We supply a large manufacturer of radio-controlled cars and small teaching robots. It needs a standard-size digital position servo with metal gears, to steer the cars and turn the robots' joints. The supply contract is settled afresh every year, and the same unit must serve both lines. It therefore has to drop into the existing panels, horns and sockets without any change on the customer's side. We need 100,000 a year.

The servo works in dry indoor air. It is moved and held in short spells, and the host switches off the supply if a joint jams. Horns are fitted and removed many times.

We are a small-gear and plastics shop. We cannot grind very small bores, and a moulded seat varies by up to 0.05 mm either way.

| Need | Target or limit |
|---|---|
| Stall torque at 6.8 V | 1.67 N m (17 kg cm) |
| Unloaded speed at 6.8 V | 428 degrees/s (60 degrees in 0.14 s) |
| Load held in short spells | 2.2 kg on a 25 mm horn |
| Side load at the spline's end, at stall | 67 N |
| Travel | 180 degrees, with solid end stops |
| Free play at the output | 1.5 degrees at most |
| Supply | 4.8 to 6.8 V, 2.5 A at most |
| Mass | 70 g at most |
| Panel cut-out | 41 x 20.5 mm |
| Panel screws | four M4, at 49.5 x 10 mm |
| Output axis | on the long centre line, 14.75 mm from the nearer screw pair |
| Depth behind panel, height in front | 32 mm, 20 mm at most |
| Horn fitting | 25-tooth spline, 5.9 mm across, M3 screw |
| Lead | at least 250 mm, three-way socket for 0.64 mm pins at 2.54 mm pitch |
| Surroundings | -15 to 70 °C |

The designer's answer:

## What the horn asks of the inside

At stall the output carries 1.67 N m, and a 25 mm horn turns that into 67 N of side load. The held load is 2.2 × 9.81 × 0.025 = 0.54 N m, a third of stall.

The speed target is 71 rpm. A 15.5 mm brushed motor that runs at 19,700 rpm on 6.8 V therefore needs about 275:1. It gives 7.9 mN m at 2.5 A.

## Fitting 275:1 into a 20 mm wide body

| Choice | Taken | Alternative | Why the alternative loses |
|---|---|---|---|
| Meshes | four | three | With 3.3:1 in the last mesh, the other two need 9.1:1 each. That is 82 teeth on a 9-tooth pinion, or 24.6 mm at module 0.3; the cut-out is 20.5 mm wide |
| Second gear | above the motor, on its axis | on an axis of its own | Its wheel is 15.7 mm across in a room 17.8 mm wide, so it could stand only 1 mm aside, still over the motor pinion |
| Motor | upright | lying across | It is 18.6 mm long; a 20.5 mm body has 17.3 mm between 1.6 mm walls |
| Output support | ball bearings | plain bushes | At a friction of 0.2 they would take about 0.16 N m, and the torque has no such reserve |
| Angle sensor | potentiometer under the output | magnet and chip | The control board lies 22 mm below the output gear, so the chip would need a second board |

The axes stand in line: output, centre pin, motor. The centres are 11 and 9.5 mm. The meshes are 9:54, 12:51, 11:36 and 10:33, together 275.4:1. Modules rise from 0.3 to 0.5 mm as the load grows.

Gear 1 lies lowest on the centre pin, with gear 3 above it. Gear 2 is shaped like a hat. Its hollow hub covers a small tower on the deck, in which the motor pinion runs, and its own pin stands on that tower. Gears on neighbouring axes that overlap are at least 0.6 mm apart, twice what their end play can close.

## Torque through the train

I allow about 6% loss a mesh, so 78% gets through: 7.9 mN m × 275.4 × 0.78 = 1.70 N m. This is an estimate, with little in hand.

The last mesh carries 1.67 N m / 8.4 mm = 200 N. On a 5 mm face at module 0.5, with a form factor of 0.35, the output wheel's tooth root sees about 230 MPa. Hard brass takes that. Its flanks are the weaker point, at an estimated 1,200 MPa, and repeated stalls will mark them. If tests show that this brings the play past 1.5 degrees, the gear needs a harder alloy.

Pinions 1 to 3 meet the load more often and have few teeth, so they are case-hardened steel. Wheel 3 is hardened too: it has only 2.2 mm of face, and its teeth engage 3.3 times as often as the output's.

Play in the last mesh reaches the horn undivided. Its teeth are thinned by only 0.03 mm in all, which is 0.2 degrees. Two seats each 0.06 mm out of place could close it by 0.1 mm and bind the teeth, so they must be held closer. The faster meshes have 0.065 mm each.

## Holding the output and the pins

The bearings sit 10.8 mm apart, with the mesh between them. Clear of the end stops, the worst sums, each with the horn pulling the way that loads that bearing most, are:

- upper: 66 + 108 = 174 N, against a static rating of 215 N
- lower: 150 + 41 = 191 N, against 275 N

Each bearing is pressed into or onto the plastic by one ring and slips on the output gear by the other, so no press force passes through the balls. A seat moulded 0.05 mm loose leaves none of the 0.05 mm grip; a tighter fit is to be worked out. The thinnest part of the shaft, the 5.3 mm groove under the spline, sees 64 MPa in shear.

Gear 3 loads the centre pin with 198 N and 74 N, which leaves about 170 N at its top end and 100 N at the deck, 7 mm below the last mesh. The pin bends at up to 100 × 7 / 0.785 = 890 MPa, so it is a 2 mm dowel at 60 HRC; mild steel would stay bent. A brass bush spreads the top load in the cover.

## Knowing the angle, and stopping

The output gear turns the potentiometer through a small nylon key. A steel pin in the gear meets posts in the top cover 8 degrees beyond each end of the travel. That is 196 degrees between stops, inside the potentiometer's 220. At stall the pin presses with 1.67 / 0.0062 = 270 N, about 67 MPa on the post. With the mesh force, that puts about 213 N on the upper bearing, almost its full 215 N.

## Pieces and how they are made

| Piece | Material | Process | What it asks of the shape |
|---|---|---|---|
| Top cover, middle case, bottom cover | PA6-GF30 | injection moulding | 0.5 degree draft on the walls, partings at ears and seams |
| Output gear | brass C260 | cold headed, turned, hobbed, broached | heading forms the blind key slot; the groove lets the spline broach run out |
| Wheels 1 and 2 | brass C360 | turned, broached, hobbed | open through-hole for the broach |
| Wheel 3 | 16MnCr5 | as above, then case hardened | plain disc |
| Pinions 1 to 3 | 16MnCr5 | turned, reamed, hobbed, case hardened, spigot ground | teeth run the full length, turned down to stubs at one end |
| Motor pinion | brass C360 | turned, hobbed | straight through |
| Pin bush | brass C360 | turned, reamed | plain ring |
| Potentiometer key | PA6 | injection moulding | flat end for the gate |
| Grommet | NBR | rubber moulding | side core for the lead |
| Control board | FR4 | etched, placed, reflowed | parts face the bottom cover |
| Label | PET | die cut | recess in the roof |

The pinions' stub teeth are pressed into matching holes in the wheels, so torque does not rest on friction. We cannot grind their bores, so these are reamed before hardening.

Motor, potentiometer, bearings, dowels, screws and plug are bought. Motor and potentiometer shafts are ordered to our lengths. Our capacity for 800,000 hobbed pieces a year is to be worked out.

## Board and lead

The board lies under the motor and is soldered to its two tabs. Its weakest MOSFETs are rated 5 A, which a reversal at -15 °C exceeds until a current limiter is added: 2 × 6.8 / 2.37 = 5.7 A. Three wires run to the potentiometer, with slack so that the board can be lifted. The lead leaves through a rubber grommet pinched between the middle case and the bottom cover, which keeps a tug off the solder.

## Building and opening it

1. Tuck gear 1's rim under the tower and lay the gear flat. Press in both pins and the lower bearing.
2. Fit the potentiometer and motor from below, then gear 2.
3. Centre the potentiometer and lower the output gear onto it. Add gear 3 and the top cover with its bush and bearing.
4. Fit the board, lead, grommet and bottom cover. Drive the four long screws from below into the top cover, then stick on the label and tie up the lead.

Those four screws free both covers, and the top cover lifts off the pins. Gear 1 stays captive under the tower, so it is replaced together with the middle case. The board must be unsoldered before the motor comes out.

## Check against the brief

| Target | Verdict |
|---|---|
| 1.67 N m | To be tested: 1.70 estimated, about 1.5 if the grease does poorly. Missed at 70 °C: the winding rises to 3.1 ohm, and 6.8 / 3.23 = 2.1 A gives about 1.4. The motor needs a winding of lower resistance, about 2.2 ohm at 20 °C, that still gives the same torque per ampere |
| 428 degrees/s | Missed, by how much is to be tested: 19,700 rpm / 275.4 gives 429, before grease drag, and a drag of 0.3% of stall torque uses up the difference. A lower ratio would cost scarce torque, so before release we ask the buyer: may 60 degrees take 0.15 s? That is 400 degrees/s and allows a drag of 7%, so we measure before we ask |
| 2.2 kg held | To be tested for heat: 0.83 A in 2.6 ohm is 1.8 W |
| 67 N side load | Met for the bearings, at 174 of 215 N and 191 of 275 N. To be tested: their plastic seats at 70 °C |
| 180 degrees, solid stops | Travel met: stops at 98 degrees either side. To be tested: running into them at full speed, and stalling there. A stall alone puts 213 of 215 N on the upper bearing, so the firmware must slow the horn ahead of them |
| Play 1.5 degrees | To be tested: about 1 estimated, 0.4 of it from thinned teeth |
| 4.8 to 6.8 V, 2.5 A | Missed at -15 °C: the winding falls to 2.25 ohm and a stall draws 6.8 / 2.37 = 2.9 A. Missed also in a reversal at full speed, when the motor's own voltage adds to the supply's: up to 2 × 6.8 / 2.72 = 5 A. Before release the board needs a limiter that never passes 2.5 A; the model still lacks it. To be worked out: its circuit, whose scatter may take no more than 0.04 A, to leave the 2.46 A that 1.67 N m takes by estimate; bridge, lead and limiter may add at most 0.12 ohm to the winding, as more would cost stall torque. To be tested: the limiter, cold and in reversals |
| 70 g | To be weighed: about 62 g, and some 5 g for the lead, make 67 g by estimate |
| Cut-out | Body met at its drawn size, 40.3 x 20.3 mm, with only 0.1 mm a side to spare across. To be tested: the soft grommet stands 4.8 mm out and must be led through first |
| Screws, output axis, spline | Met: 4.4 mm holes at 49.5 x 10 mm; 14.75 mm; 25 teeth, 5.9 mm across, M3. To be tested: wear of the brass spline and thread by changes of horn |
| 32 mm behind, 20 mm in front | Met: 27.9 mm with the screw heads, and 17.7 mm |
| Lead and plug | Met: about 300 mm against 250, and three contacts at 2.54 mm for 0.64 mm pins |
| -15 to 70 °C | Missed for torque at 70 °C and for current at -15 °C, as above. To be tested: the rest |

One hazard and two limits remain. The host must cut the supply when a joint jams; should it fail to, 17 W of heat could burn a child's hand. The firmware, not written yet, must therefore switch the motor off when the horn stands still under more drive than holding 2.2 kg takes, and leave it off until another angle is commanded. How long it waits first is to be found by test; a raised load may then sink. On 5 V the torque falls to about 1.67 × 5 / 6.8 = 1.2 N m, and 60 degrees take 0.19 s. The seams only locate the covers; they do not keep water out.

design.py (build123d, millimetres) builds the pieces and their assembly, and ends with product, the parts list, where each made piece names the folder of its shop programs. Its other words: bodies: what moves as one, the first standing still; joins: how the copies of a body hold; joints: a tree, each at 0 in the pose drawn; couples: gears, screws, belts and cables; cables: drawn only; order: each copy with the way it comes from, and how far; show: about six seconds of the product at work; in_place: wound, tied or threaded where it sits; yearly: how many are made in a year; spec: the ratings, loads, sizes and flows of such a product; turn: leaves its place by turning; drives: what moves each axis; tools: tool points with their payload; tolerances: datums, sizes and fits that matter, by piece. Part 1 of 2:

FILE: design.py
"""Standard-size digital metal-gear servo: 180 degrees, 17 kg cm at 6.8 V, 275:1 in four spur meshes.

The case parts are drawn upright about the middle of the base: x along the case, the cable end at -x, z along the output.
Gears and other round pieces stand on their own z = 0."""

import functools
import math
from collections import namedtuple

from build123d import *


# Case
LENGTH, WIDTH, HEIGHT = 40, 20, 40.5  # standard servo size; length and width hold at the upper seam
LOWER_SEAM, UPPER_SEAM = 11, 27.7
CORNER_R = 1.3
DRAFT = 0.5
SLOPE = math.tan(math.radians(DRAFT))
BULGE = (UPPER_SEAM - LOWER_SEAM) * SLOPE  # the case is widest at the lower seam
EDGE_R, BASE_EDGE_R, BLEND_R = 0.3, 0.8, 0.3
COVER_WALL, CASE_WALL, ROOF_T, FLOOR_T = 1.1, 1.6, 1.3, 1.2
ROOM_CORNER_R, ROOT_R = 0.5, 0.3
RIB_T = 1
LEAD_IN = 0.3

# Roof of the top cover
SHOULDER_Z, RIDGE_Z = 36.8, 39.8  # side walls: at both ends, and beside the output
RIDGE_FROM, RIDGE_TO = -13.5, -4
RIDGE_BLENDS = 2, 40
STEEP = (RIDGE_Z - SHOULDER_Z) / (LENGTH / 2 + RIDGE_FROM)
SHALLOW = (RIDGE_Z - SHOULDER_Z) / (LENGTH / 2 - RIDGE_TO)
PLATEAU_RISE, PLATEAU_LEAN = 0.35, 12
PLATEAU_Z = RIDGE_Z + PLATEAU_RISE
PLATEAU_FROM, PLATEAU_TO, PLATEAU_FOOT_X = -19.4, 16.4, 18.2
PLATEAU_END_W, PLATEAU_MID_W, PLATEAU_CORNER_R = 18.8, 19.7, 0.5  # widths at its foot
FIELD_X, FIELD_TONGUE_X, FIELD_TONGUE_R = 2.9, 3.4, 3.3  # raised label field
LABEL_X, LABEL_L, LABEL_W, LABEL_R, LABEL_T, LABEL_PLAY = 10, 10.6, 15.6, 0.6, 0.1, 0.2
BOSS_Z, BOSS_D, BOSS_LEAN, BOSS_BLEND = 41.2, 12.4, 28, 0.8

# Ears: standard servo pattern, 49.5 x 10
EAR_SPAN, EAR_W, EAR_T, EAR_R = 54.6, 18.6, 3, 2.5
EAR_PITCH_X, EAR_PITCH_Y, EAR_HOLE_D, EAR_SLOT_W = 49.5, 10, 4.4, 2.6
EAR_RIB_W, EAR_RIB_H, EAR_RIB_X, EAR_RIB_TOE = 1.4, 2.1, 26, 0.6

# Screws
SCREW_X, SCREW_Y = 17.8, 7.8
SCREW_SPOTS = [(sx * SCREW_X, sy * SCREW_Y) for sx in (-1, 1) for sy in (-1, 1)]
SCREW_D, SCREW_HEAD_D, SCREW_HEAD_H, SCREW_POINT = 2, 3.8, 1.66, 1.6
CASE_SCREW_L, POT_SCREW_L = 32, 6
PILOT_D, CLEAR_D = 1.7, 2.3
SCREW_BOSS_R = 2.1
NOTCH_R, NOTCH_DEPTH = 2.3, 1.5

# Gear train, in grease. The shifts of each pair add up to what its centres ask; the tips are shortened to leave a stout land
Gear = namedtuple("Gear", "teeth module shift tip thinned")
PRESSURE_ANGLE = 20
LITTLE, MUCH = 0.015, 0.05  # off a gear's teeth; the three fast meshes take more backlash, which the output hardly feels
OVERCUT = 0.03  # tooth outlines run so far past the turned blank
MOTOR_PINION, WHEEL_1 = Gear(9, 0.3, 0.47, 3.5, LITTLE), Gear(54, 0.3, -0.3, 16.6, MUCH)
PINION_1, WHEEL_2 = Gear(12, 0.3, 0.4, 4.35, LITTLE), Gear(51, 0.3, -0.23, 15.7, MUCH)
PINION_2, WHEEL_3 = Gear(11, 0.4, 0.4, 5.4, LITTLE), Gear(36, 0.4, -0.14, 15.1, MUCH)
PINION_3, OUTPUT_WHEEL = Gear(10, 0.5, 0.42, 6.3, LITTLE), Gear(33, 0.5, 0.12, 17.5, LITTLE)
OUTPUT_X = -10
LAST_CENTRES, CENTRES = 11, 9.5  # of the last mesh, and of the other three
CENTRE_X = OUTPUT_X + LAST_CENTRES
MOTOR_X = CENTRE_X + CENTRES
THRUST = 0.1  # a pinion stands so far proud of its wheel
END_PLAY, FLOAT = 0.05, 0.2  # under each gear, and between each stack and the top cover
GEAR_GAP = 0.6  # between gears that overlap: twice what their end play can close
WHEEL_1_T, WHEEL_2_T, OUTPUT_T, WHEEL_3_T = 1.2, 1.6, 5, 2.2
WHEEL_1_Z = 24.7
WHEEL_2_Z = WHEEL_1_Z + WHEEL_1_T + GEAR_GAP
OUTPUT_Z = WHEEL_2_Z + WHEEL_2_T + GEAR_GAP + THRUST
WHEEL_3_Z = OUTPUT_Z + OUTPUT_T + GEAR_GAP
HAT_D, HAT_BORE, HAT_TOP, HAT_T = 11, 9, 31.5, 1.6  # the hollow hub of wheel 2
MOTOR_PINION_Z, MOTOR_PINION_L = 24.1, 2
PINION_1_Z, PINION_2_Z, PINION_3_Z = WHEEL_1_Z - THRUST, HAT_TOP - HAT_T - THRUST, OUTPUT_Z - THRUST
STACK_TOP = WHEEL_3_Z + WHEEL_3_T + THRUST
PINION_1_L, PINION_2_L, PINION_3_L = PINION_3_Z - END_PLAY - PINION_1_Z, STACK_TOP - PINION_2_Z, STACK_TOP - PINION_3_Z
SPIGOT_GRIP, SPIGOT_LEAD = 0.02, 0.15  # a pinion's teeth, turned down to stubs, are pressed into the wheel: lightly, to spare the bore
WHEEL_PILOTS = {PINION_1: 3.3, PINION_2: 3.9, PINION_3: 4.4}  # drilled for the broach
TOOTH_CHAMFER = 0.15

# Pins: ISO 8734 dowels for the gears, pressed into the deck; the top cover slips over them
PIN_D, PIN_BORE = 2, 2.02
PINION_3_BORE = 2.03  # reamed larger, since the press of its steel wheel closes it
CENTRE_PIN_L, CENTRE_PIN_Z, SHORT_PIN_L, SHORT_PIN_Z = 18, 21.1, 12, 27.45
PIN_BOSS_D, PIN_ROOM = 4.4, 0.15  # they are pressed to height, captive between two blind sockets
DECK_SOCKET_D, COVER_SOCKET_D = 1.98, 2.05  # a tighter press would crack the nylon
BUSH_D, BUSH_L, BUSH_PROUD, BUSH_CHAMFER = 4.5, 2.4, 0.15, 0.2  # it spreads the centre pin's load in the top cover
BUSH_Z = STACK_TOP + FLOAT
SEAT_GRIP = 0.05
SEAT_BANDS, SEAT_POSITION = {3: 0.035, 6: 0.04, 10: 0.05}, 0.12  # a moulded seat up to this diameter is held so closely either way, and lies in this zone

# Output: standard 25T servo spline, 5.9 across, with an M3 thread
SPLINE_TEETH, SPLINE_D, SPLINE_ROOT_D, SPLINE_LAND, SPLINE_TOP, SPLINE_CHAMFER = 25, 5.9, 5.4, 0.13, 45.4, 0.3
GROOVE_D, GROOVE_W = 5.3, 0.7  # the spline's broach runs out here
HORN_THREAD, HORN_PITCH, HORN_THREAD_L, HORN_DRILL_L, HORN_SINK_D = 3, 0.5, 6, 7.8, 3.6
HUB_D, HUB_Z, COLLAR_D = 13.5, WHEEL_2_Z, 6.5  # the hub carries the lower bearing well below the mesh

# Each bearing is pressed on or into its moulding by that ring, and slips on the output gear.
# At stall, with the horn's load, the upper one takes 170 N and the lower one 190 N
Bearing = namedtuple("Bearing", "bore outside width")
UPPER_BEARING, LOWER_BEARING = Bearing(6, 10, 3), Bearing(5, 11, 3)  # MR106ZZ and L-1150
RING_T, SHIELD_SET = 0.45, 0.15
UPPER_BEARING_Z = 37.3
JOURNAL_TOP = UPPER_BEARING_Z + UPPER_BEARING.width
SEAT_WALL, SHAFT_HOLE_D = 1.3, 6.3
BEARING_SLIP = 0.01
UPPER_SEAT_D, JOURNAL_D = UPPER_BEARING.outside - SEAT_GRIP, UPPER_BEARING.bore - BEARING_SLIP
PEDESTAL_TOP_D, LOWER_SEAT_D = LOWER_BEARING.bore + SEAT_GRIP, LOWER_BEARING.outside + BEARING_SLIP
PEDESTAL_TOP = HUB_Z + LOWER_BEARING.width - 0.1
UPPER_RELIEF, LOWER_RELIEF = (8.6, 0.1), (9, 0.3)  # diameter and depth that clear the inner rings

# End stop and potentiometer key
TRAVEL, OVERTRAVEL = 180, 8
STOP_R, STOP_PROUD, STOP_HOLE_L = 6.2, 2.9, 3.3
STOP_PIN_L, STOP_KNURL_D, STOP_KNURL_L = 6, 2.09, 2.3
STOP_POST_FACE, STOP_POST_L, STOP_POST_FROM, STOP_POST_ROOM = 0.5, 6, 4.6, 0.1
STOP_POST_Z = OUTPUT_Z + OUTPUT_T + FLOAT + 0.25
STOP_CORE_D, STOP_CORE_AT = 1.4, (7.9, 3.2)
KEY_L, KEY_W, KEY_H, KEY_GRIP, KEY_GATE_X = 5.2, 2.9, 2.8, 0.03, 2.2
KEY_RIB_D, KEY_RIB_X, KEY_CRUSH = 0.6, 0.7, 0.04  # ribs that take up the moulding's scatter
KEY_FUNNEL, KEY_FUNNEL_ANGLE = 0.4, 30  # a side; it turns the shaft's flats into line
KEY_Z = HUB_Z + LOWER_BEARING.width + LOWER_RELIEF[1]

# Deck of the middle case
DECK_Z, DECK_T = 24.4, 1.5
DECK_UNDER = DECK_Z - DECK_T
LIP_T, LIP_H, LIP_PLAY = 0.8, 0.8, 0.05
LIP_SIDES, LIP_END_HALF, LIP_END_GAP = ((-15.3, -4), (5.5, 8), (13, 15.3)), 5.3, 6.8  # from and to; the gaps clear the wheels
TONGUE_T, TONGUE_H, TONGUE_HALF_X, TONGUE_HALF_Y = 0.8, 1, 15, 5
PEDESTAL_D, PEDESTAL_BORE, PEDESTAL_ROOM = 6, 2.8, 0.15
PEDESTAL_RIB_T, PEDESTAL_RIB_H = 1.5, 1.7
WHEEL_ROOM = 0.35  # between a wheel's tips and a wall
TOWER_D, TOWER_SHOULDER, WINDOW_Z, WINDOW_X, SHUT_OFF = 7.2, 28, 26.5, -1.1, 3  # over the motor pinion
CRADLE_H, CRADLE_PLAY = 8, 0.1  # ribs round the motor
POT_RING_H, POT_PLAY = 3, 0.05

# Motor: three-pole brushed, 15.5 x 18.6; shaft and mounting are ordered to these sizes
MOTOR_D, MOTOR_L, MOTOR_CAP_L, MOTOR_BOSS_D, MOTOR_BOSS_H = 15.5, 18.6, 2.5, 5, 1
MOTOR_SHAFT_D, MOTOR_KNURL_D, MOTOR_PINION_BORE = 1.2, 1.26, 1.2
MOTOR_SCREW_Y, MOTOR_SCREW_D, MOTOR_SCREW_PITCH, MOTOR_SCREW_L, MOTOR_CLEAR_D, MOTOR_THREAD_L = 5.5, 1.6, 0.35, 3, 1.8, 2.2
MOTOR_TAB_Y, MOTOR_TAB = 5.5, (1.3, 0.3, 2)
MOTOR_PILOT_PLAY, MOTOR_SEAT_D, MOTOR_SEAT_Z = 0.05, 3.5, DECK_Z - 0.2  # the screw heads are sunk

# Potentiometer: 5 k, 12 across, with a lug for one screw; its shaft is ordered to length
POT_D, POT_H, POT_TOP = 12, 5, DECK_UNDER - 0.3  # it seats on its lug
POT_Z = POT_TOP - POT_H
POT_SHAFT_D, POT_FLATS = 2.5, 1.2
POT_LUG_R, POT_LUG_ANGLE, POT_LUG_W, POT_LUG_T = 8.3, 35, 4, 0.8
POT_LUG_AT = POT_LUG_R * math.cos(math.radians(POT_LUG_ANGLE)), POT_LUG_R * math.sin(math.radians(POT_LUG_ANGLE))
POT_TAG_Y, POT_TAG_PITCH, POT_TAG = -4.2, 2.5, (1.2, 0.3, 2.5)

# Control board: its parts face the bottom cover, so its y is the case's -y
BOARD_L, BOARD_W, BOARD_T, BOARD_R = 30.6, 16.2, 0.8, 1
BOARD_TOP = DECK_UNDER - MOTOR_L
BOARD_MOTOR_HOLE_D, BOARD_TAB_HOLE_D, BOARD_LEAD_HOLE_D, BOARD_POT_HOLE_D = 5.3, 1.6, 1, 0.8
LEAD_PADS = [(-12.6, y) for y in (-2.2, 0, 2.2)]  # signal, supply, ground
POT_PADS = [(x, -6.5) for x in (-9, -7, -5)]  # 3.3 V, wiper, ground
LEDGE_R, LEDGE_PLAY = 3.4, 0.3  # the board hangs on the motor; ledges catch its corners in a fall

# Grommet, lead and plug
GROMMET_Z = 8.5
FLANGE_W, FLANGE_H, FLANGE_T = 7, 4.4, 0.9
NECK_W, NECK_H, NECK_SQUEEZE = 5.8, 3, 0.4  # the middle case and the bottom cover pinch the neck, and so grip the lead
NOSE_W, NOSE_H, NOSE_L, NOSE_TAPER, GROMMET_R = 6.4, 4, 3.9, 5, 0.5
GROMMET_X = -LENGTH / 2 - BULGE + (LOWER_SEAM - GROMMET_Z) * SLOPE
WIRE_D, POT_WIRE_D = 1.4, 0.8
PLUG_L, PLUG_W, PLUG_T, PLUG_PITCH = 14.2, 7.9, 2.6, 2.54  # JR servo plug, for 0.64 square pins
PLUG_HEEL_L, PLUG_STEP, PLUG_CHAMFER = 4.8, 0.15, 0.6
PLUG_CAVITY, PLUG_MOUTH, PLUG_NOSE_T = 1.8, 1, 0.8
PLUG_WINDOW, PLUG_WINDOW_X = (2, 1.4), 8.6
CONTACT_L, CONTACT_PIN = 11, 0.64
TIE_W, TIE_T, TIE_CORE = 2.4, 0.3, 0.5


# Gear teeth

def pitch_d(gear):
    return gear.module * gear.teeth


def root_d(gear):
    return gear.module * (gear.teeth - 2.5 + 2 * gear.shift)


def spigot_d(gear):
    """A pinion's teeth are turned down to the middle of their working depth."""
    return gear.module * (gear.teeth + 2 * gear.shift)


def polar(radius, degrees):
    return radius * math.cos(math.radians(degrees)), radius * math.sin(math.radians(degrees))


def half_tooth(gear, radius):
    """Half the angle that an involute tooth covers at a radius, in degrees."""
    involute = lambda a: math.tan(a) - a
    pressure = math.radians(PRESSURE_ANGLE)
    thick = gear.module * (math.pi / 2 + 2 * gear.shift * math.tan(pressure)) - gear.thinned
    base = pitch_d(gear) / 2 * math.cos(pressure)
    return math.degrees(thick / pitch_d(gear) + involute(pressure) - involute(math.acos(min(1, base / radius))))


@functools.cache
def toothed(gear, tip=None, root=None):
    """The outline of a spur gear, a tooth on +x; tip and root cut it short."""
    high, low = (tip or gear.tip) / 2, (root or root_d(gear)) / 2
    foot = max(low, pitch_d(gear) / 2 * math.cos(math.radians(PRESSURE_ANGLE)))
    radii = foot, (foot + high) / 2, high
    step = 360 / gear.teeth
    land, gap = half_tooth(gear, high), half_tooth(gear, low)
    with BuildLine() as tooth:
        for side in (-1, 1):
            flank = [polar(r, side * half_tooth(gear, r)) for r in radii]
            ThreePointArc(*flank)
            if foot > low:
                Line(polar(low, side * gap), flank[0])
        ThreePointArc(*[polar(high, a) for a in (-land, 0, land)])
        ThreePointArc(*[polar(low, a) for a in (gap, step / 2, step - gap)])
    with BuildSketch() as outline:
        make_face([edge.rotate(Axis.Z, k * step) for k in range(gear.teeth) for edge in tooth.edges()])
    return outline.sketch


def spigot_hole(pinion):
    """The broached hole in a wheel that takes its pinion's stub teeth."""
    return toothed(pinion, spigot_d(pinion) - SPIGOT_GRIP, WHEEL_PILOTS[pinion])


def meshed(turn, gear, mate, toward):
    """How far the mate is turned when the gear is turned so far; toward is the direction from the gear to the mate."""
    return (toward + 180 + 180 / mate.teeth + (toward - turn) * gear.teeth / mate.teeth) % (360 / mate.teeth)


def turned(*corners):
    """The half section of a round piece about z, from (diameter, z) corners."""
    with BuildSketch(Plane.XZ) as section:
        Polygon(*[(d / 2, z) for d, z in corners], align=None)
    return section.sketch


# Case

def case_plan(z, inset=0.0):
    """The case's outline at a height, or the outline of a room that far inside it."""
    grow = BULGE - abs(z - LOWER_SEAM) * SLOPE
    with BuildSketch(Plane.XY.offset(z)) as plan:
        RectangleRounded(LENGTH + 2 * (grow - inset), WIDTH + 2 * (grow - inset), ROOM_CORNER_R if inset else CORNER_R + grow)
    return plan.sketch


def corner_blocks(z, radius):
    """The four corners of the case, each rounded about its screw."""
    with BuildSketch(Plane.XY.offset(z)) as corners:
        with GridLocations(2 * (SCREW_X + NOTCH_R), 2 * (SCREW_Y + NOTCH_R), 2, 2):
            RectangleRounded(2 * (radius + NOTCH_R), 2 * (radius + NOTCH_R), radius)
    return corners.sketch


def blocks_roots(room):
    """The upright edges along which the corner blocks meet the walls of a room."""
    upright = room.edges().filter_by(lambda e: abs((e % 0.5).Z) > 0.9)
    return upright.filter_by(lambda e: abs(e.center().X) > SCREW_X + ROOT_R or abs(e.center().Y) > SCREW_Y + ROOT_R)


def discs(z, diameter, *spots):
    with BuildSketch(Plane.XY.offset(z)) as sketch:
        with Locations(*spots):
            Circle(diameter / 2)
    return sketch.sketch


def roof_line(rise):
    """The side walls' upper edge from end to end, lifted by rise, as a face across the whole cover."""
    reach = LENGTH / 2 + 1
    with BuildSketch(Plane.XZ) as side:
        Polygon((-reach, LOWER_SEAM), (reach, LOWER_SEAM), (reach, SHOULDER_Z - SHALLOW + rise), (RIDGE_TO, RIDGE_Z + rise),
                (RIDGE_FROM, RIDGE_Z + rise), (-reach, SHOULDER_Z - STEEP + rise), align=None)
        for x, blend in zip((RIDGE_FROM, RIDGE_TO), RIDGE_BLENDS):
            fillet(side.vertices().filter_by_position(Axis.X, x - 0.01, x + 0.01), blend)
    return side.sketch


@functools.cache
def plateau():
    """The narrow upper storey with leaning sides, its raised label field and the output boss."""
    end, mid = PLATEAU_END_W / 2, PLATEAU_MID_W / 2
    half = [(PLATEAU_FOOT_X + 1, end), (RIDGE_TO, mid), (RIDGE_FROM, mid), (PLATEAU_FROM, end)]
    foot = SHOULDER_Z - PLATEAU_RISE
    with BuildPart() as storey:
        with BuildSketch(Plane.XY.offset(foot)):
            Polygon(*half, *[(x, -y) for x, y in reversed(half)], align=None)
        extrude(amount=HEIGHT - foot, taper=PLATEAU_LEAN)
        with BuildSketch(Plane.XZ) as side:
            Polygon((PLATEAU_FOOT_X, foot), (PLATEAU_TO, HEIGHT), (FIELD_X - FIELD_TONGUE_R - 1, HEIGHT), (FIELD_X - FIELD_TONGUE_R - 1, PLATEAU_Z),
                    (RIDGE_FROM, PLATEAU_Z), (-LENGTH / 2, SHOULDER_Z + PLATEAU_RISE), (-LENGTH / 2, foot), align=None)
            fillet(side.vertices().filter_by_position(Axis.X, RIDGE_FROM - 0.01, RIDGE_FROM + 0.01), RIDGE_BLENDS[0])
        extrude(amount=WIDTH, both=True, mode=Mode.INTERSECT)
        far_end = storey.faces().sort_by(Axis.X)[-1]
        fillet(far_end.edges().sort_by(Axis.Z)[1:3], PLATEAU_CORNER_R)
        fillet(storey.faces().sort_by(Axis.Z)[-1].edges().sort_by(Axis.X)[1:], EDGE_R)
        # Step down from the label field, round its tongue
        with BuildSketch(Plane.XY.offset(PLATEAU_Z)):
            with Locations((FIELD_X, 0)):
                Rectangle(LENGTH, 2 * WIDTH, align=(Align.MAX, Align.CENTER))
            with Locations((FIELD_TONGUE_X, 0)):
                Circle(FIELD_TONGUE_R, mode=Mode.SUBTRACT)
        extrude(amount=1, mode=Mode.SUBTRACT)
        # Output boss, blended into the roof
        with BuildSketch(Plane.XZ.shift_origin((OUTPUT_X, 0, 0))) as boss:
            Polygon((0, SHOULDER_Z), (BOSS_D / 2 + (BOSS_Z - SHOULDER_Z) * math.tan(math.radians(BOSS_LEAN)), SHOULDER_Z),
                    (BOSS_D / 2, BOSS_Z), (0, BOSS_Z), align=None)
            fillet(boss.vertices().group_by(Axis.Y)[-1].sort_by(Axis.X)[-1], EDGE_R)
        revolve(axis=Axis((OUTPUT_X, 0, 0), (0, 0, 1)))
        fillet(storey.edges(Select.NEW), BOSS_BLEND)
    return storey.part


def ears():
    """Both ears as one plate with keyholes, its upper edges rounded."""
    with BuildPart() as plate:
        with BuildSketch(Plane.XY.offset(UPPER_SEAM)):
            RectangleRounded(EAR_SPAN, EAR_W, EAR_R)
        extrude(amount=EAR_T, taper=2 * DRAFT)
        with BuildSketch(Plane.XY.offset(UPPER_SEAM)):
            with GridLocations(EAR_PITCH_X, EAR_PITCH_Y, 2, 2):
                Circle(EAR_HOLE_D / 2)
        extrude(amount=EAR_T, taper=-2 * DRAFT, mode=Mode.SUBTRACT)
        with BuildSketch(Plane.XY.offset(UPPER_SEAM)):
            with GridLocations(EAR_SPAN, EAR_PITCH_Y, 2, 2):
                Rectangle(EAR_SPAN - EAR_PITCH_X, EAR_SLOT_W)
        extrude(amount=EAR_T, taper=-2 * DRAFT, mode=Mode.SUBTRACT)
        fillet(plate.edges().group_by(Axis.Z)[-1], EDGE_R)
    return plate.part


def ear_ribs():
    """A wedge on each ear, with rounded edges."""
    ear_top = UPPER_SEAM + EAR_T
    with BuildPart() as ribs:
        with BuildSketch(Plane.XZ):
            half = [(EAR_RIB_X, UPPER_SEAM), (EAR_RIB_X, ear_top + EAR_RIB_TOE), (LENGTH / 2 - COVER_WALL, ear_top + EAR_RIB_H)]
            Polygon(*half, *[(-x, z) for x, z in reversed(half)], align=None)
        extrude(amount=EAR_RIB_W / 2, both=True)
        fillet(ribs.edges().filter_by(lambda e: e.center().Z > UPPER_SEAM + RIB_T and abs(e.center().X) > LENGTH / 2), EDGE_R)
    return ribs.part


@functools.cache
def top_cover_skin():
    """The top cover as a solid, without its room."""
    ear_top = UPPER_SEAM + EAR_T
    with BuildPart() as skin:
        extrude(case_plan(UPPER_SEAM), HEIGHT - UPPER_SEAM, taper=DRAFT)
        extrude(roof_line(0), WIDTH, both=True, mode=Mode.INTERSECT)
        roof = skin.edges().filter_by(lambda e: e.bounding_box().min.Z > ear_top)
        fillet([e for e in roof if abs(e.center().X) > LENGTH / 2 - 1 or abs(e.center().Y) > WIDTH / 2 - 1], EDGE_R)
        add(plateau())
        fillet(skin.edges(Select.NEW), BLEND_R)
        # Label recess
        with BuildSketch(Plane.XY.offset(HEIGHT)):
            with Locations((LABEL_X, 0)):
                RectangleRounded(LABEL_L + 2 * LABEL_PLAY, LABEL_W + 2 * LABEL_PLAY, LABEL_R + LABEL_PLAY)
        extrude(amount=-LABEL_T, mode=Mode.SUBTRACT)
        # Ears and their ribs, blended in
        for feature in (ears(), ear_ribs()):
            add(feature)
            fillet(skin.edges(Select.NEW).filter_by(lambda e: e.center().Z > UPPER_SEAM + RIB_T), BLEND_R)
    return skin.part


@functools.cache
def gear_room():
    """The hollow of the top cover, with the bosses that hang into it."""
    depth = HEIGHT - UPPER_SEAM
    under_roof = PLATEAU_Z - ROOF_T
    bush_seat, bush_boss_z = BUSH_D - SEAT_GRIP, BUSH_Z + BUSH_PROUD
    centre_pin, short_pin = (CENTRE_X, 0), (MOTOR_X, 0)
    with BuildPart() as room:
        extrude(case_plan(UPPER_SEAM, COVER_WALL), depth, taper=DRAFT)
        extrude(roof_line(PLATEAU_RISE - ROOF_T), WIDTH, both=True, mode=Mode.INTERSECT)
        roof = room.edges().filter_by(lambda e: e.bounding_box().min.Z > STOP_POST_Z)
        fillet([e for e in roof if abs(e.center().X) > SCREW_X or abs(e.center().Y) > SCREW_Y], ROOT_R)
        # Under the plateau
        rise = under_roof - STOP_POST_Z
        with BuildSketch(Plane.XY.offset(STOP_POST_Z)):
            with Locations((OUTPUT_X, 0)):
                RectangleRounded(PLATEAU_FOOT_X - ROOF_T - OUTPUT_X - ROOM_CORNER_R, PLATEAU_END_W - 2 * COVER_WALL, ROOF_T, align=(Align.MIN, Align.CENTER))
        extrude(amount=rise, taper=PLATEAU_LEAN)
        # Screw bosses
        extrude(corner_blocks(UPPER_SEAM, SCREW_BOSS_R), depth, taper=-DRAFT, mode=Mode.SUBTRACT)
        extrude(discs(UPPER_SEAM, PILOT_D, *SCREW_SPOTS), SHOULDER_Z - ROOF_T - UPPER_SEAM)  # deeper than the screws, to core the corners
        extrude(discs(UPPER_SEAM, PILOT_D + 2 * LEAD_IN, *SCREW_SPOTS), LEAD_IN, taper=45)
        # Bearing boss and pin bosses
        extrude(discs(UPPER_BEARING_Z, UPPER_BEARING.outside + 2 * SEAT_WALL, (OUTPUT_X, 0)), BOSS_Z - UPPER_BEARING_Z, taper=-2 * DRAFT, mode=Mode.SUBTRACT)
        extrude(discs(bush_boss_z, BUSH_D + 2 * SEAT_WALL, centre_pin), HEIGHT - bush_boss_z, taper=-2 * DRAFT, mode=Mode.SUBTRACT)
        extrude(discs(BUSH_Z, PIN_BOSS_D, short_pin), HEIGHT - BUSH_Z, taper=-2 * DRAFT, mode=Mode.SUBTRACT)
        # Room round the output wheel
        extrude(discs(UPPER_SEAM, OUTPUT_WHEEL.tip + 2 * WHEEL_ROOM, (OUTPUT_X, 0)), STOP_POST_Z - UPPER_SEAM, taper=DRAFT)
        # Bearing seat and shaft hole
        seat, (relief_d, relief) = UPPER_SEAT_D, UPPER_RELIEF
        with BuildSketch(Plane.XZ.shift_origin((OUTPUT_X, 0, 0))):
            Polygon((0, STOP_POST_Z), (seat / 2 + LEAD_IN, STOP_POST_Z), (seat / 2 + LEAD_IN, UPPER_BEARING_Z), (seat / 2, UPPER_BEARING_Z + LEAD_IN),
                    (seat / 2, JOURNAL_TOP), (relief_d / 2, JOURNAL_TOP), (relief_d / 2, JOURNAL_TOP + relief), (SHAFT_HOLE_D / 2, JOURNAL_TOP + relief),
                    (SHAFT_HOLE_D / 2, BOSS_Z), (0, BOSS_Z), align=None)
        revolve(axis=Axis((OUTPUT_X, 0, 0), (0, 0, 1)))
        # Stop posts: just past each end of the travel the stop pin lands in a hollow of a buttress along the side wall
        for side in (-1, 1):
            with BuildSketch(Plane.XY.offset(STOP_POST_Z)):
                with Locations(Pos(OUTPUT_X, 0) * Rot(0, 0, 180 - side * (TRAVEL / 2 + OVERTRAVEL))):
                    with Locations((STOP_POST_FROM, -side * (STOP_POST_FACE + STOP_POST_L / 2))):
                        Rectangle(WIDTH / 2, STOP_POST_L, align=(Align.MIN, Align.CENTER))
                    with Locations((STOP_R, 0)):
                        Circle(PIN_BORE / 2, mode=Mode.SUBTRACT)
                    with Locations((STOP_CORE_AT[0], -side * STOP_CORE_AT[1])):
                        Circle(STOP_CORE_D / 2, mode=Mode.SUBTRACT)
                    Circle(UPPER_BEARING.outside / 2 + STOP_POST_ROOM, mode=Mode.SUBTRACT)
                with Locations(centre_pin):
                    Circle(WHEEL_3.tip / 2 + WHEEL_ROOM, mode=Mode.SUBTRACT)
            extrude(amount=HEIGHT - STOP_POST_Z, taper=-DRAFT, mode=Mode.SUBTRACT)
        # Seat of the bush, socket of the short pin
        for z, bore, depth, place in ((bush_boss_z, bush_seat, BUSH_L - BUSH_PROUD, centre_pin),
                                      (BUSH_Z, COVER_SOCKET_D, SHORT_PIN_Z + SHORT_PIN_L + PIN_ROOM - BUSH_Z, short_pin)):
            extrude(discs(z, bore, place), depth)
            extrude(discs(z, bore + 2 * LEAD_IN, place), LEAD_IN, taper=45)
    return room.part


def make_top_cover():
    with BuildPart() as cover:
        add(top_cover_skin())
        add(gear_room(), mode=Mode.SUBTRACT)
    return cover.part


@functools.cache
def motor_room():
    """The hollow under the deck, with the cradle of the motor and the pocket of the potentiometer."""
    depth = DECK_UNDER - LOWER_SEAM
    cradle_r = MOTOR_D / 2 + CRADLE_PLAY
    lug_z = POT_Z + POT_LUG_T
    lug = (OUTPUT_X + POT_LUG_AT[0], POT_LUG_AT[1])
    boss_z = CENTRE_PIN_Z - PIN_ROOM - RIB_T
    with BuildPart() as room:
        extrude(case_plan(LOWER_SEAM, CASE_WALL), depth, taper=DRAFT)
        extrude(corner_blocks(LOWER_SEAM, SCREW_BOSS_R), depth, taper=-DRAFT, mode=Mode.SUBTRACT)
        fillet(room.edges().group_by(Axis.Z)[-1] + blocks_roots(room), ROOT_R)
        # Cross wall and two ribs that cradle the motor
        with BuildSketch(Plane.XY.offset(DECK_UNDER - CRADLE_H)):
            with Locations((MOTOR_X - cradle_r - CRADLE_H * SLOPE, 0)):
                Rectangle(RIB_T, WIDTH, align=(Align.MAX, Align.CENTER))
            with Locations((MOTOR_X, 0)):
                with PolarLocations(cradle_r + CRADLE_H * SLOPE, 2, 90):
                    Rectangle(2 * CASE_WALL, RIB_T, align=(Align.MIN, Align.CENTER))
        extrude(amount=CRADLE_H, taper=-DRAFT, mode=Mode.SUBTRACT)
        # Boss under the centre pin, cut back to the cross wall
        with BuildSketch(Plane.XY.offset(boss_z)):
            with Locations((CENTRE_X, 0)):
                Circle(PIN_BOSS_D / 2)
            with Locations((MOTOR_X - cradle_r - RIB_T / 2, 0)):
                Rectangle(WIDTH, WIDTH, align=(Align.MIN, Align.CENTER), mode=Mode.SUBTRACT)
        extrude(amount=DECK_UNDER - boss_z, taper=-DRAFT, mode=Mode.SUBTRACT)
        # Pocket and screw boss of the potentiometer
        extrude(discs(DECK_UNDER - POT_RING_H, POT_D + 2 * (POT_PLAY + RIB_T), (OUTPUT_X, 0)), POT_RING_H, taper=-DRAFT, mode=Mode.SUBTRACT)
        extrude(discs(lug_z, 2 * SCREW_BOSS_R, lug), DECK_UNDER - lug_z, taper=-DRAFT, mode=Mode.SUBTRACT)
        extrude(discs(DECK_UNDER, POT_D + 2 * POT_PLAY, (OUTPUT_X, 0)), -POT_RING_H, taper=-DRAFT)
        extrude(discs(lug_z, PILOT_D, lug), DECK_Z - lug_z)
        extrude(discs(lug_z, PILOT_D + 2 * LEAD_IN, lug), LEAD_IN, taper=45)
        # Through the deck: potentiometer shaft, motor screws; through the corners: case screws
        extrude(discs(PEDESTAL_TOP, PEDESTAL_BORE, (OUTPUT_X, 0)), DECK_UNDER - PEDESTAL_TOP, taper=-DRAFT)
        extrude(discs(DECK_UNDER, MOTOR_CLEAR_D, (MOTOR_X, -MOTOR_SCREW_Y), (MOTOR_X, MOTOR_SCREW_Y)), MOTOR_SEAT_Z - DECK_UNDER)
        extrude(discs(UPPER_SEAM, CLEAR_D, *SCREW_SPOTS), LOWER_SEAM - UPPER_SEAM, taper=-DRAFT)
        # The motor's pilot hole, closed all round, and the room of its pinion in the tower
        pilot = MOTOR_BOSS_D + MOTOR_PILOT_PLAY
        extrude(discs(DECK_UNDER, pilot, (MOTOR_X, 0)), DECK_T)
        extrude(discs(DECK_Z, pilot, (MOTOR_X, 0)), WINDOW_Z - DECK_Z, taper=SHUT_OFF)
    return room.part


def tongues(play):
    """Four strips along the inner half of the wall at the lower seam."""
    inner_x, inner_y = LENGTH / 2 + BULGE - CASE_WALL, WIDTH / 2 + BULGE - CASE_WALL
    with BuildSketch(Plane.XY.offset(LOWER_SEAM)) as strips:
        with GridLocations(0, 2 * inner_y + TONGUE_T, 1, 2):
            Rectangle(2 * (TONGUE_HALF_X + 4 * play), TONGUE_T + 2 * play)
        with GridLocations(2 * inner_x + TONGUE_T, 0, 2, 1):
            Rectangle(TONGUE_T + 2 * play, 2 * (TONGUE_HALF_Y + 4 * play))
    return strips.sketch


@functools.cache
def middle_case_skin():
    """The middle case as a solid, with all that stands on its deck."""
    lip_x, lip_y = LENGTH / 2 - COVER_WALL - LIP_PLAY - LIP_T / 2, WIDTH / 2 - COVER_WALL - LIP_PLAY - LIP_T / 2
    tower_top = PINION_2_Z - END_PLAY
    with BuildPart() as skin:
        extrude(case_plan(LOWER_SEAM), UPPER_SEAM - LOWER_SEAM, taper=DRAFT)
        # The deck lies below the rim
        with BuildSketch(Plane.XY.offset(UPPER_SEAM)):
            Rectangle(LENGTH - 2 * CASE_WALL, WIDTH - 2 * CASE_WALL)
            with GridLocations(2 * (SCREW_X + NOTCH_R), 2 * (SCREW_Y + NOTCH_R), 2, 2):
                RectangleRounded(2 * (SCREW_BOSS_R + NOTCH_R), 2 * (SCREW_BOSS_R + NOTCH_R), SCREW_BOSS_R, mode=Mode.SUBTRACT)
            for x, wheel in ((CENTRE_X, WHEEL_1), (MOTOR_X, WHEEL_2)):
                with Locations((x, 0)):
                    Circle(wheel.tip / 2 + WHEEL_ROOM)
        extrude(amount=DECK_Z - UPPER_SEAM, taper=DRAFT, mode=Mode.SUBTRACT)
        extrude(discs(DECK_Z, MOTOR_SEAT_D, (MOTOR_X, -MOTOR_SCREW_Y), (MOTOR_X, MOTOR_SCREW_Y)), MOTOR_SEAT_Z - DECK_Z, mode=Mode.SUBTRACT)
        # Lips that locate the top cover
        with BuildSketch(Plane.XY.offset(UPPER_SEAM + LIP_H)):
            for start, end in LIP_SIDES:
                with Locations(((start + end) / 2, -lip_y), ((start + end) / 2, lip_y)):
                    Rectangle(end - start, LIP_T)
            with Locations((-lip_x, 0), (lip_x, 0)):
                Rectangle(LIP_T, 2 * LIP_END_HALF)
            with Locations((lip_x, 0)):
                Rectangle(2 * LIP_T, LIP_END_GAP, mode=Mode.SUBTRACT)
        extrude(amount=DECK_Z - UPPER_SEAM - LIP_H, taper=-DRAFT)
        chamfer([e for e in skin.edges().group_by(Axis.Z)[-1] if abs(e.center().X) > lip_x + LIP_T / 4 or abs(e.center().Y) > lip_y + LIP_T / 4], LEAD_IN)
        # Pedestal of the lower bearing, with three ribs; its foot has a flat where wheel 1 passes
        with BuildSketch(Plane.XY.offset(HUB_Z)):
            with Locations((OUTPUT_X, 0)):
                Circle(PEDESTAL_D / 2)
            with Locations((CENTRE_X - WHEEL_1.tip / 2 - PEDESTAL_ROOM, 0)):
                Rectangle(PEDESTAL_D, PEDESTAL_D, align=(Align.MIN, Align.CENTER), mode=Mode.SUBTRACT)
        extrude(amount=DECK_Z - HUB_Z, taper=-DRAFT)
        with BuildSketch(Plane.XY.offset(DECK_Z + PEDESTAL_RIB_H)):
            with Locations((OUTPUT_X, 0)):
                with PolarLocations(0, 3, 90, 270):
                    Rectangle(lip_y, PEDESTAL_RIB_T, align=(Align.MIN, Align.CENTER))
        extrude(amount=-PEDESTAL_RIB_H, taper=-DRAFT)
        extrude(discs(HUB_Z, PEDESTAL_TOP_D, (OUTPUT_X, 0)), PEDESTAL_TOP - HUB_Z)
        chamfer(skin.edges().group_by(Axis.Z)[-1], LEAD_IN)
        # Thrust pad of gear 1, and the tower that carries gear 2 over the motor pinion; it is open toward wheel 1
        extrude(discs(DECK_Z, PIN_BOSS_D, (CENTRE_X, 0)), PINION_1_Z - END_PLAY - DECK_Z)
        with BuildSketch(Plane.XY.offset(TOWER_SHOULDER)):
            with Locations((MOTOR_X, 0)):
                Circle(TOWER_D / 2)
            with Locations((MOTOR_X + WINDOW_X, 0)):
                Rectangle(WIDTH, WIDTH, align=(Align.MAX, Align.CENTER), mode=Mode.SUBTRACT)
        extrude(amount=DECK_Z - TOWER_SHOULDER, taper=-2 * DRAFT)
        extrude(discs(tower_top, PIN_BOSS_D, (MOTOR_X, 0)), WINDOW_Z - tower_top, taper=-2 * DRAFT)
        # Pin sockets
        for x, mouth, end in ((CENTRE_X, PINION_1_Z - END_PLAY, CENTRE_PIN_Z), (MOTOR_X, tower_top, SHORT_PIN_Z)):
            extrude(discs(mouth, DECK_SOCKET_D, (x, 0)), end - PIN_ROOM - mouth, mode=Mode.SUBTRACT)
            extrude(discs(mouth, DECK_SOCKET_D + LEAD_IN, (x, 0)), -LEAD_IN / 2, taper=45, mode=Mode.SUBTRACT)
    return skin.part


def make_middle_case():
    with BuildPart() as case:
        add(middle_case_skin())
        add(motor_room(), mode=Mode.SUBTRACT)
        # Tongues that locate the bottom cover, and the tab that shuts the grommet's notch
        extrude(tongues(0), -TONGUE_H)
        with BuildSketch(Plane.XY.offset(LOWER_SEAM)):
            with Locations((-LENGTH / 2 - BULGE, 0)):
                Rectangle(CASE_WALL, NECK_W, align=(Align.MIN, Align.CENTER))
        extrude(amount=-TONGUE_H)
    return case.part


@functools.cache
def bottom_cover_skin():
    """The bottom cover as a solid, with a notch at each corner for a screw head."""
    with BuildPart() as skin:
        extrude(case_plan(LOWER_SEAM), -LOWER_SEAM, taper=DRAFT)
        fillet(skin.edges().group_by(Axis.Z)[0], BASE_EDGE_R)
        extrude(corner_blocks(NOTCH_DEPTH, NOTCH_R), -NOTCH_DEPTH, taper=-2 * DRAFT, mode=Mode.SUBTRACT)
    return skin.part


@functools.cache
def board_room():
    """The hollow of the bottom cover, with its screw holes, rebates and the grommet's notch."""
    depth = LOWER_SEAM - FLOOR_T
    ledge_z = BOARD_TOP - BOARD_T - LEDGE_PLAY
    with BuildPart() as room:
        extrude(case_plan(LOWER_SEAM, CASE_WALL), -depth, taper=DRAFT)
        extrude(corner_blocks(LOWER_SEAM, SCREW_BOSS_R), -depth, taper=-DRAFT, mode=Mode.SUBTRACT)
        extrude(corner_blocks(ledge_z, LEDGE_R), FLOOR_T - ledge_z, taper=-2 * DRAFT, mode=Mode.SUBTRACT)
        fillet(room.edges().group_by(Axis.Z)[0] + blocks_roots(room), ROOT_R)
        extrude(discs(NOTCH_DEPTH, CLEAR_D, *SCREW_SPOTS), LOWER_SEAM - NOTCH_DEPTH, taper=-DRAFT)
        extrude(tongues(LIP_PLAY), -TONGUE_H - 2 * LIP_PLAY)
        with BuildSketch(Plane.XY.offset(GROMMET_Z - NECK_H / 2)):
            with Locations((-LENGTH / 2, 0)):
                Rectangle(2 * CASE_WALL + RIB_T, NECK_W)
        extrude(amount=LOWER_SEAM - GROMMET_Z + NECK_H / 2, taper=-SHUT_OFF)
    return room.part


def make_bottom_cover():
    with BuildPart() as cover:
        add(bottom_cover_skin())
        add(board_room(), mode=Mode.SUBTRACT)
    return cover.part


def make_label():
    with BuildPart() as label:
        with BuildSketch():
            RectangleRounded(LABEL_L, LABEL_W, LABEL_R)
        extrude(amount=LABEL_T)
    return label.part


def make_grommet():
    """Its origin lies on the case's outer face; the lead leaves toward -x."""
    with BuildPart() as grommet:
        with BuildSketch(Plane.YZ.offset(-FLANGE_T), Plane.YZ.offset(CASE_WALL)):
            RectangleRounded(FLANGE_W, FLANGE_H, GROMMET_R)
        extrude(amount=FLANGE_T)
        with BuildSketch(Plane.YZ):
            Rectangle(NECK_W, NECK_H + NECK_SQUEEZE)
        extrude(amount=CASE_WALL)
        with BuildSketch(Plane.YZ.offset(-FLANGE_T)):
            RectangleRounded(NOSE_W, NOSE_H, 2 * GROMMET_R)
        extrude(amount=-NOSE_L, taper=NOSE_TAPER)
        with BuildSketch(Plane.YZ):
            SlotOverall(3 * WIRE_D, WIRE_D)
        extrude(amount=FLANGE_T + NOSE_L, both=True, mode=Mode.SUBTRACT)
    return grommet.part


# Gears

def output_profile():
    """(diameter, z) along the outside of the output gear, from the spline's end down to the wheel's tips, and from the hub's end up to them."""
    top, journal, collar = SPLINE_TOP - HUB_Z, JOURNAL_TOP - HUB_Z, UPPER_BEARING_Z - FLOAT - HUB_Z
    rim, under, face, edge = OUTPUT_WHEEL.tip, OUTPUT_Z - HUB_Z, OUTPUT_Z + OUTPUT_T - HUB_Z, TOOTH_CHAMFER
    return ([(SPLINE_D - 2 * SPLINE_CHAMFER, top), (SPLINE_D, top - SPLINE_CHAMFER), (SPLINE_D, journal), (JOURNAL_D, journal - LEAD_IN), (JOURNAL_D, collar),
             (COLLAR_D, collar), (COLLAR_D, face), (rim - 2 * edge, face), (rim, face - edge)],
            [(HUB_D - 2 * LEAD_IN, 0), (HUB_D, LEAD_IN), (HUB_D, under), (rim - 2 * edge, under), (rim, under + edge)])


def spline_points():
    """The corners of the spline's straight-sided teeth, carried on just past their tips."""
    step, land = 360 / SPLINE_TEETH, math.degrees(SPLINE_LAND / SPLINE_D)
    tip, root = SPLINE_D / 2 + OVERCUT / 2, SPLINE_ROOT_D / 2
    return [polar(r, k * step + a) for k in range(SPLINE_TEETH) for r, a in ((tip, -land), (tip, land), (root, (step - land) / 2), (root, (step + land) / 2))]


def make_output_gear():
    """It stands on the end of its hub."""
    top, journal, face = SPLINE_TOP - HUB_Z, JOURNAL_TOP - HUB_Z, OUTPUT_Z + OUTPUT_T - HUB_Z
    seat, depth, (relief_d, relief) = LOWER_SEAT_D, LOWER_BEARING.width, LOWER_RELIEF
    drill = HORN_THREAD - HORN_PITCH
    above, below = output_profile()
    with BuildPart() as gear:
        revolve(turned((0, 0), (0, top), *above, *reversed(below)), Axis.Z)
        # Wheel teeth
        with BuildSketch():
            Circle(WIDTH)
            add(toothed(OUTPUT_WHEEL, OUTPUT_WHEEL.tip + OVERCUT), mode=Mode.SUBTRACT)
        extrude(amount=face, mode=Mode.SUBTRACT)
        # Spline, with the groove under it
        with BuildSketch(Plane.XY.offset(journal)):
            Circle(SPLINE_D)
            Circle(GROOVE_D / 2, mode=Mode.SUBTRACT)
        extrude(amount=GROOVE_W, mode=Mode.SUBTRACT)
        with BuildSketch(Plane.XY.offset(top)):
            Circle(SPLINE_D)
            Polygon(*spline_points(), align=None, mode=Mode.SUBTRACT)
        extrude(amount=journal - top, mode=Mode.SUBTRACT)
        # Thread for the horn screw
        revolve(turned((0, top), (HORN_SINK_D, top), (HORN_THREAD, top - (HORN_SINK_D - HORN_THREAD) / 2), (HORN_THREAD, top - HORN_THREAD_L),
                       (drill, top - HORN_THREAD_L), (drill, top - HORN_DRILL_L), (0, top - HORN_DRILL_L - 0.3 * drill)), Axis.Z, mode=Mode.SUBTRACT)
        # Seat of the lower bearing
        revolve(turned((0, 0), (seat + 2 * LEAD_IN, 0), (seat, LEAD_IN), (seat, depth), (relief_d, depth),
                       (relief_d, depth + relief), (0, depth + relief)), Axis.Z, mode=Mode.SUBTRACT)
        # Slot for the potentiometer key, hole for the stop pin
        with BuildSketch(Plane.XY.offset(KEY_Z - HUB_Z)):
            SlotOverall(KEY_L, KEY_W)
        extrude(amount=KEY_H, mode=Mode.SUBTRACT)
        floor = face - STOP_HOLE_L
        revolve(Pos(-STOP_R, 0) * turned((0, face), (PIN_D, face), (PIN_D, floor), (0, floor - 0.3 * PIN_D)), Axis((-STOP_R, 0, 0), (0, 0, 1)), mode=Mode.SUBTRACT)
    return gear.part


def pinion_profile(gear, length, spigot):
    """(diameter, z) along the outside of a pinion, from its spigot's end on z = 0 up."""
    stub, tip = spigot_d(gear), gear.tip
    return [(stub - 2 * SPIGOT_LEAD, 0), (stub, SPIGOT_LEAD), (stub, spigot), (tip, spigot), (tip, length - TOOTH_CHAMFER), (tip - 2 * TOOTH_CHAMFER, length)]


def pinion(gear, profile, bore):
    length = profile[-1][1]
    with BuildPart() as piece:
        revolve(turned((bore, 0), *profile, (bore, length)), Axis.Z)
        extrude(toothed(gear, gear.tip + OVERCUT), length, mode=Mode.INTERSECT)
    return piece.part


PINION_1_PROFILE = pinion_profile(PINION_1, PINION_1_L, WHEEL_1_T + THRUST)
PINION_2_PROFILE = pinion_profile(PINION_2, PINION_2_L, HAT_T + THRUST)
PINION_3_PROFILE = pinion_profile(PINION_3, PINION_3_L, WHEEL_3_T + THRUST)
MOTOR_PINION_PROFILE = [(MOTOR_PINION.tip, 0), *pinion_profile(MOTOR_PINION, MOTOR_PINION_L, 0)[-2:]]


def make_motor_pinion():
    return pinion(MOTOR_PINION, MOTOR_PINION_PROFILE, MOTOR_PINION_BORE)


def make_pinion_1():
    return pinion(PINION_1, PINION_1_PROFILE, PIN_BORE)


def make_pinion_2():
    return pinion(PINION_2, PINION_2_PROFILE, PIN_BORE)


def make_pinion_3():
    return pinion(PINION_3, PINION_3_PROFILE, PINION_3_BORE)


def flat_wheel(gear, thickness, its_pinion):
    with BuildPart() as wheel:
        extrude(toothed(gear), thickness)
        extrude(spigot_hole(its_pinion), thickness, mode=Mode.SUBTRACT)
    return wheel.part


def make_wheel_1():
    return flat_wheel(WHEEL_1, WHEEL_1_T, PINION_1)


def make_wheel_2():
    top = HAT_TOP - WHEEL_2_Z
    with BuildPart() as wheel:
        extrude(toothed(WHEEL_2), WHEEL_2_T)
        revolve(turned((0, 0), (HAT_D, 0), (HAT_D, top - LEAD_IN), (HAT_D - 2 * LEAD_IN, top), (0, top)), Axis.Z)
        revolve(turned((0, 0), (HAT_BORE + 2 * LEAD_IN, 0), (HAT_BORE, LEAD_IN), (HAT_BORE, top - HAT_T), (0, top - HAT_T)), Axis.Z, mode=Mode.SUBTRACT)
        extrude(spigot_hole(PINION_2), top, mode=Mode.SUBTRACT)
    return wheel.part


def make_wheel_3():
    return flat_wheel(WHEEL_3, WHEEL_3_T, PINION_3)


def make_pin_bush():
    """Its thrust face lies on z = 0."""
    edge = BUSH_CHAMFER
    with BuildPart() as bush:
        revolve(turned((PIN_BORE + 2 * LEAD_IN, 0), (BUSH_D - 2 * edge, 0), (BUSH_D, edge), (BUSH_D, BUSH_L - edge), (BUSH_D - 2 * edge, BUSH_L),
                       (PIN_BORE, BUSH_L), (PIN_BORE, LEAD_IN)), Axis.Z)
    return bush.part


def flatted_shaft():
    """The end of the potentiometer's shaft, with two flats."""
    with BuildSketch() as section:
        Circle(POT_SHAFT_D / 2)
        Rectangle(POT_SHAFT_D + 1, POT_FLATS, mode=Mode.INTERSECT)
    return section.sketch

def key_hole():
    """The flatted shaft's outline with two ribs on each flat, behind a funnel."""
    with BuildPart() as hole:
        with BuildSketch():
            add(flatted_shaft())
            with GridLocations(2 * KEY_RIB_X, POT_FLATS - 2 * KEY_CRUSH + KEY_RIB_D, 2, 2):
                Circle(KEY_RIB_D / 2, mode=Mode.SUBTRACT)
        extrude(amount=KEY_H)
        with BuildSketch():
            Circle(POT_SHAFT_D / 2 + KEY_FUNNEL)
            Rectangle(KEY_L, POT_FLATS + 2 * KEY_FUNNEL, mode=Mode.INTERSECT)
        extrude(amount=(KEY_FUNNEL + 2 * KEY_CRUSH) / math.tan(math.radians(KEY_FUNNEL_ANGLE)), taper=KEY_FUNNEL_ANGLE)
    return hole.part


def make_potentiometer_key():
    with BuildPart() as key:
        with BuildSketch():
            SlotOverall(KEY_L + KEY_GRIP, KEY_W + KEY_GRIP)
            with Locations((KEY_GATE_X, 0)):
                Rectangle(KEY_L, KEY_L, align=(Align.MIN, Align.CENTER), mode=Mode.SUBTRACT)  # room for the gate's stub
        extrude(amount=KEY_H)
        chamfer(key.edges().group_by(Axis.Z)[-1], LEAD_IN)
        with BuildSketch():
            with GridLocations(2 * KEY_RIB_X, KEY_W + 2 * KEY_CRUSH - KEY_RIB_D, 2, 2):
                Circle(KEY_RIB_D / 2)
        extrude(amount=KEY_H - LEAD_IN)
        add(key_hole(), mode=Mode.SUBTRACT)
    return key.part


def make_control_board():
    with BuildPart() as board:
        with BuildSketch():
            RectangleRounded(BOARD_L, BOARD_W, BOARD_R)
            for diameter, spots in ((BOARD_MOTOR_HOLE_D, [(MOTOR_X, 0)]), (BOARD_TAB_HOLE_D, [(MOTOR_X, -MOTOR_TAB_Y), (MOTOR_X, MOTOR_TAB_Y)]),
                                    (BOARD_LEAD_HOLE_D, LEAD_PADS), (BOARD_POT_HOLE_D, POT_PADS)):
                with Locations(*spots):
                    Circle(diameter / 2, mode=Mode.SUBTRACT)
        extrude(amount=BOARD_T)
    return board.part


# Bought parts

BASE, HANGING = (Align.CENTER, Align.CENTER, Align.MIN), (Align.CENTER, Align.CENTER, Align.MAX)


def make_motor():
    """The front of the can lies on z = 0."""
    with BuildPart() as motor:
        Cylinder(MOTOR_D / 2, MOTOR_L - MOTOR_CAP_L, align=HANGING)
        fillet(motor.edges().sort_by(Axis.Z)[-1], 0.6)
        extrude(discs(MOTOR_CAP_L - MOTOR_L, MOTOR_D - 0.6, (0, 0)), -MOTOR_CAP_L)  # end cap with the brushes
        Cylinder(MOTOR_BOSS_D / 2, MOTOR_BOSS_H, align=BASE)
        chamfer(motor.edges().sort_by(Axis.Z)[-1], LEAD_IN)
        extrude(discs(-MOTOR_L, MOTOR_BOSS_D, (0, 0)), -MOTOR_BOSS_H)
        with Locations((0, -MOTOR_TAB_Y, -MOTOR_L), (0, MOTOR_TAB_Y, -MOTOR_L)):
            Box(*MOTOR_TAB, align=HANGING)
        extrude(discs(MOTOR_BOSS_H, MOTOR_SHAFT_D + 0.04, (0, 0)), -MOTOR_L - MOTOR_BOSS_H, mode=Mode.SUBTRACT)
        extrude(discs(0, MOTOR_SCREW_D, (0, -MOTOR_SCREW_Y), (0, MOTOR_SCREW_Y)), -MOTOR_THREAD_L, mode=Mode.SUBTRACT)
    return motor.part


def make_motor_shaft():
    with BuildPart() as shaft:
        extrude(discs(MOTOR_PINION_Z + MOTOR_PINION_L - DECK_UNDER, MOTOR_SHAFT_D, (0, 0)), BOARD_TOP + END_PLAY - MOTOR_PINION_Z - MOTOR_PINION_L)
        extrude(discs(MOTOR_PINION_Z - DECK_UNDER, MOTOR_KNURL_D, (0, 0)), MOTOR_PINION_L)  # its straight knurl
        chamfer(shaft.edges().sort_by(Axis.Z)[-1], 0.2)
    return shaft.part


def make_potentiometer():
    """Its back, with the lug and the solder tags, lies on z = 0."""
    with BuildPart() as pot:
        Cylinder(POT_D / 2, POT_H, align=BASE)
        chamfer(pot.edges().sort_by(Axis.Z)[-1], LEAD_IN)
        with BuildSketch():
            SlotCenterPoint((POT_LUG_AT[0] / 2, POT_LUG_AT[1] / 2), POT_LUG_AT, POT_LUG_W)
            with Locations(POT_LUG_AT):
                Circle(CLEAR_D / 2, mode=Mode.SUBTRACT)
        extrude(amount=POT_LUG_T)
        with Locations((0, POT_TAG_Y)):
            with GridLocations(POT_TAG_PITCH, 0, 3, 1):
                Box(*POT_TAG, align=HANGING)
        extrude(discs(POT_H, POT_SHAFT_D + 0.04, (0, 0)), POT_LUG_T - POT_H, mode=Mode.SUBTRACT)
    return pot.part


def make_potentiometer_shaft():
    flats_from = KEY_Z - LEAD_IN - POT_Z
    with BuildPart() as shaft:
        extrude(discs(flats_from, POT_SHAFT_D, (0, 0)), POT_LUG_T + END_PLAY - flats_from)
        extrude(flatted_shaft().moved(Pos(0, 0, flats_from)), KEY_H)
        chamfer(shaft.edges().group_by(Axis.Z)[-1], LEAD_IN)
    return shaft.part


def inner_ring(bearing):
    with BuildPart() as ring:
        Cylinder(bearing.bore / 2 + RING_T, bearing.width, align=BASE)
        Cylinder(bearing.bore / 2, bearing.width, align=BASE, mode=Mode.SUBTRACT)
        chamfer([e for e in ring.edges().filter_by(GeomType.CIRCLE) if e.radius < bearing.bore / 2 + RING_T / 2], SHIELD_SET)
    return ring.part


def outer_ring(bearing):
    """One solid with its balls and their cage or shields."""
    inside, land, outside, width = bearing.bore + 2 * RING_T + 0.04, bearing.outside - 2 * RING_T, bearing.outside, bearing.width
    half = [(inside, SHIELD_SET), (land, SHIELD_SET), (land, 0), (outside - 2 * SHIELD_SET, 0), (outside, SHIELD_SET)]
    with BuildPart() as ring:
        revolve(turned(*half, *[(d, width - z) for d, z in reversed(half)]), Axis.Z)
    return ring.part


def make_upper_bearing_inner_ring():
    return inner_ring(UPPER_BEARING)


def make_upper_bearing_outer_ring():
    return outer_ring(UPPER_BEARING)


def make_lower_bearing_inner_ring():
    return inner_ring(LOWER_BEARING)


def make_lower_bearing_outer_ring():
    return outer_ring(LOWER_BEARING)


def dowel(length):
    with BuildPart() as pin:
        revolve(turned((0, 0), (PIN_D - 0.2, 0), (PIN_D, 0.35), (PIN_D, length), (0, length)), Axis.Z)
        fillet(pin.edges().sort_by(Axis.Z)[-1], 0.16)
    return pin.part


def make_centre_pin():
    return dowel(CENTRE_PIN_L)


def make_short_pin():
    return dowel(SHORT_PIN_L)


def make_stop_pin():
    with BuildPart() as pin:
        add(dowel(STOP_PIN_L))
        start, end = 2 * LEAD_IN, 2 * LEAD_IN + STOP_KNURL_L
        revolve(turned((0, start), (PIN_D, start), (STOP_KNURL_D, start + LEAD_IN), (STOP_KNURL_D, end), (0, end)), Axis.Z)  # its straight knurl
    return pin.part


def pan_screw(d, length, head_d, head_h, tip, point):
    """Pan head with a cross recess; the head bears on z = 0."""
    with BuildPart() as screw:
        Cylinder(head_d / 2, head_h, align=BASE)
        fillet(screw.edges().sort_by(Axis.Z)[-1], head_h / 2)
        revolve(turned((0, 0), (d, 0), (d, point - length), (tip, -length), (0, -length)), Axis.Z)
        for plane in (Plane.XZ, Plane.YZ):
            with BuildSketch(plane):
                Polygon((-0.55 * d, head_h), (-0.15 * d, 0.3 * head_h), (0.15 * d, 0.3 * head_h), (0.55 * d, head_h), align=None)
            extrude(amount=0.12 * d, both=True, mode=Mode.SUBTRACT)
    return screw.part


def make_case_screw():
    return pan_screw(SCREW_D, CASE_SCREW_L, SCREW_HEAD_D, SCREW_HEAD_H, 0.4, SCREW_POINT)


def make_potentiometer_screw():
    return pan_screw(SCREW_D, POT_SCREW_L, SCREW_HEAD_D, SCREW_HEAD_H, 0.4, SCREW_POINT)


def make_motor_screw():
    return pan_screw(MOTOR_SCREW_D, MOTOR_SCREW_L, 3.2, 1.3, 1.2, 0.2)


def make_plug_housing():
    """It lies on z = 0; the wires enter at x = 0."""
    cavities = [(k * PLUG_PITCH, PLUG_T / 2) for k in (-1, 0, 1)]
    with BuildPart() as plug:
        with BuildSketch(Plane.YZ) as nose:
            Rectangle(PLUG_W, PLUG_T, align=(Align.CENTER, Align.MIN))
            chamfer(nose.vertices().group_by(Axis.Y)[-1], PLUG_CHAMFER)  # keys it in the socket
        extrude(amount=PLUG_L)
        Box(PLUG_HEEL_L, PLUG_W + 2 * PLUG_STEP, PLUG_T, align=(Align.MIN, Align.CENTER, Align.MIN))
        for size, depth in ((PLUG_CAVITY, PLUG_L - PLUG_NOSE_T), (PLUG_MOUTH, PLUG_L)):
            with BuildSketch(Plane.YZ):
                with Locations(*cavities):
                    Rectangle(size, size)
            extrude(amount=depth, mode=Mode.SUBTRACT)
        with Locations(*[(PLUG_WINDOW_X, y, 0) for y, _ in cavities]):
            Box(*PLUG_WINDOW, PLUG_T / 2, align=BASE, mode=Mode.SUBTRACT)  # the contacts latch here
    return plug.part
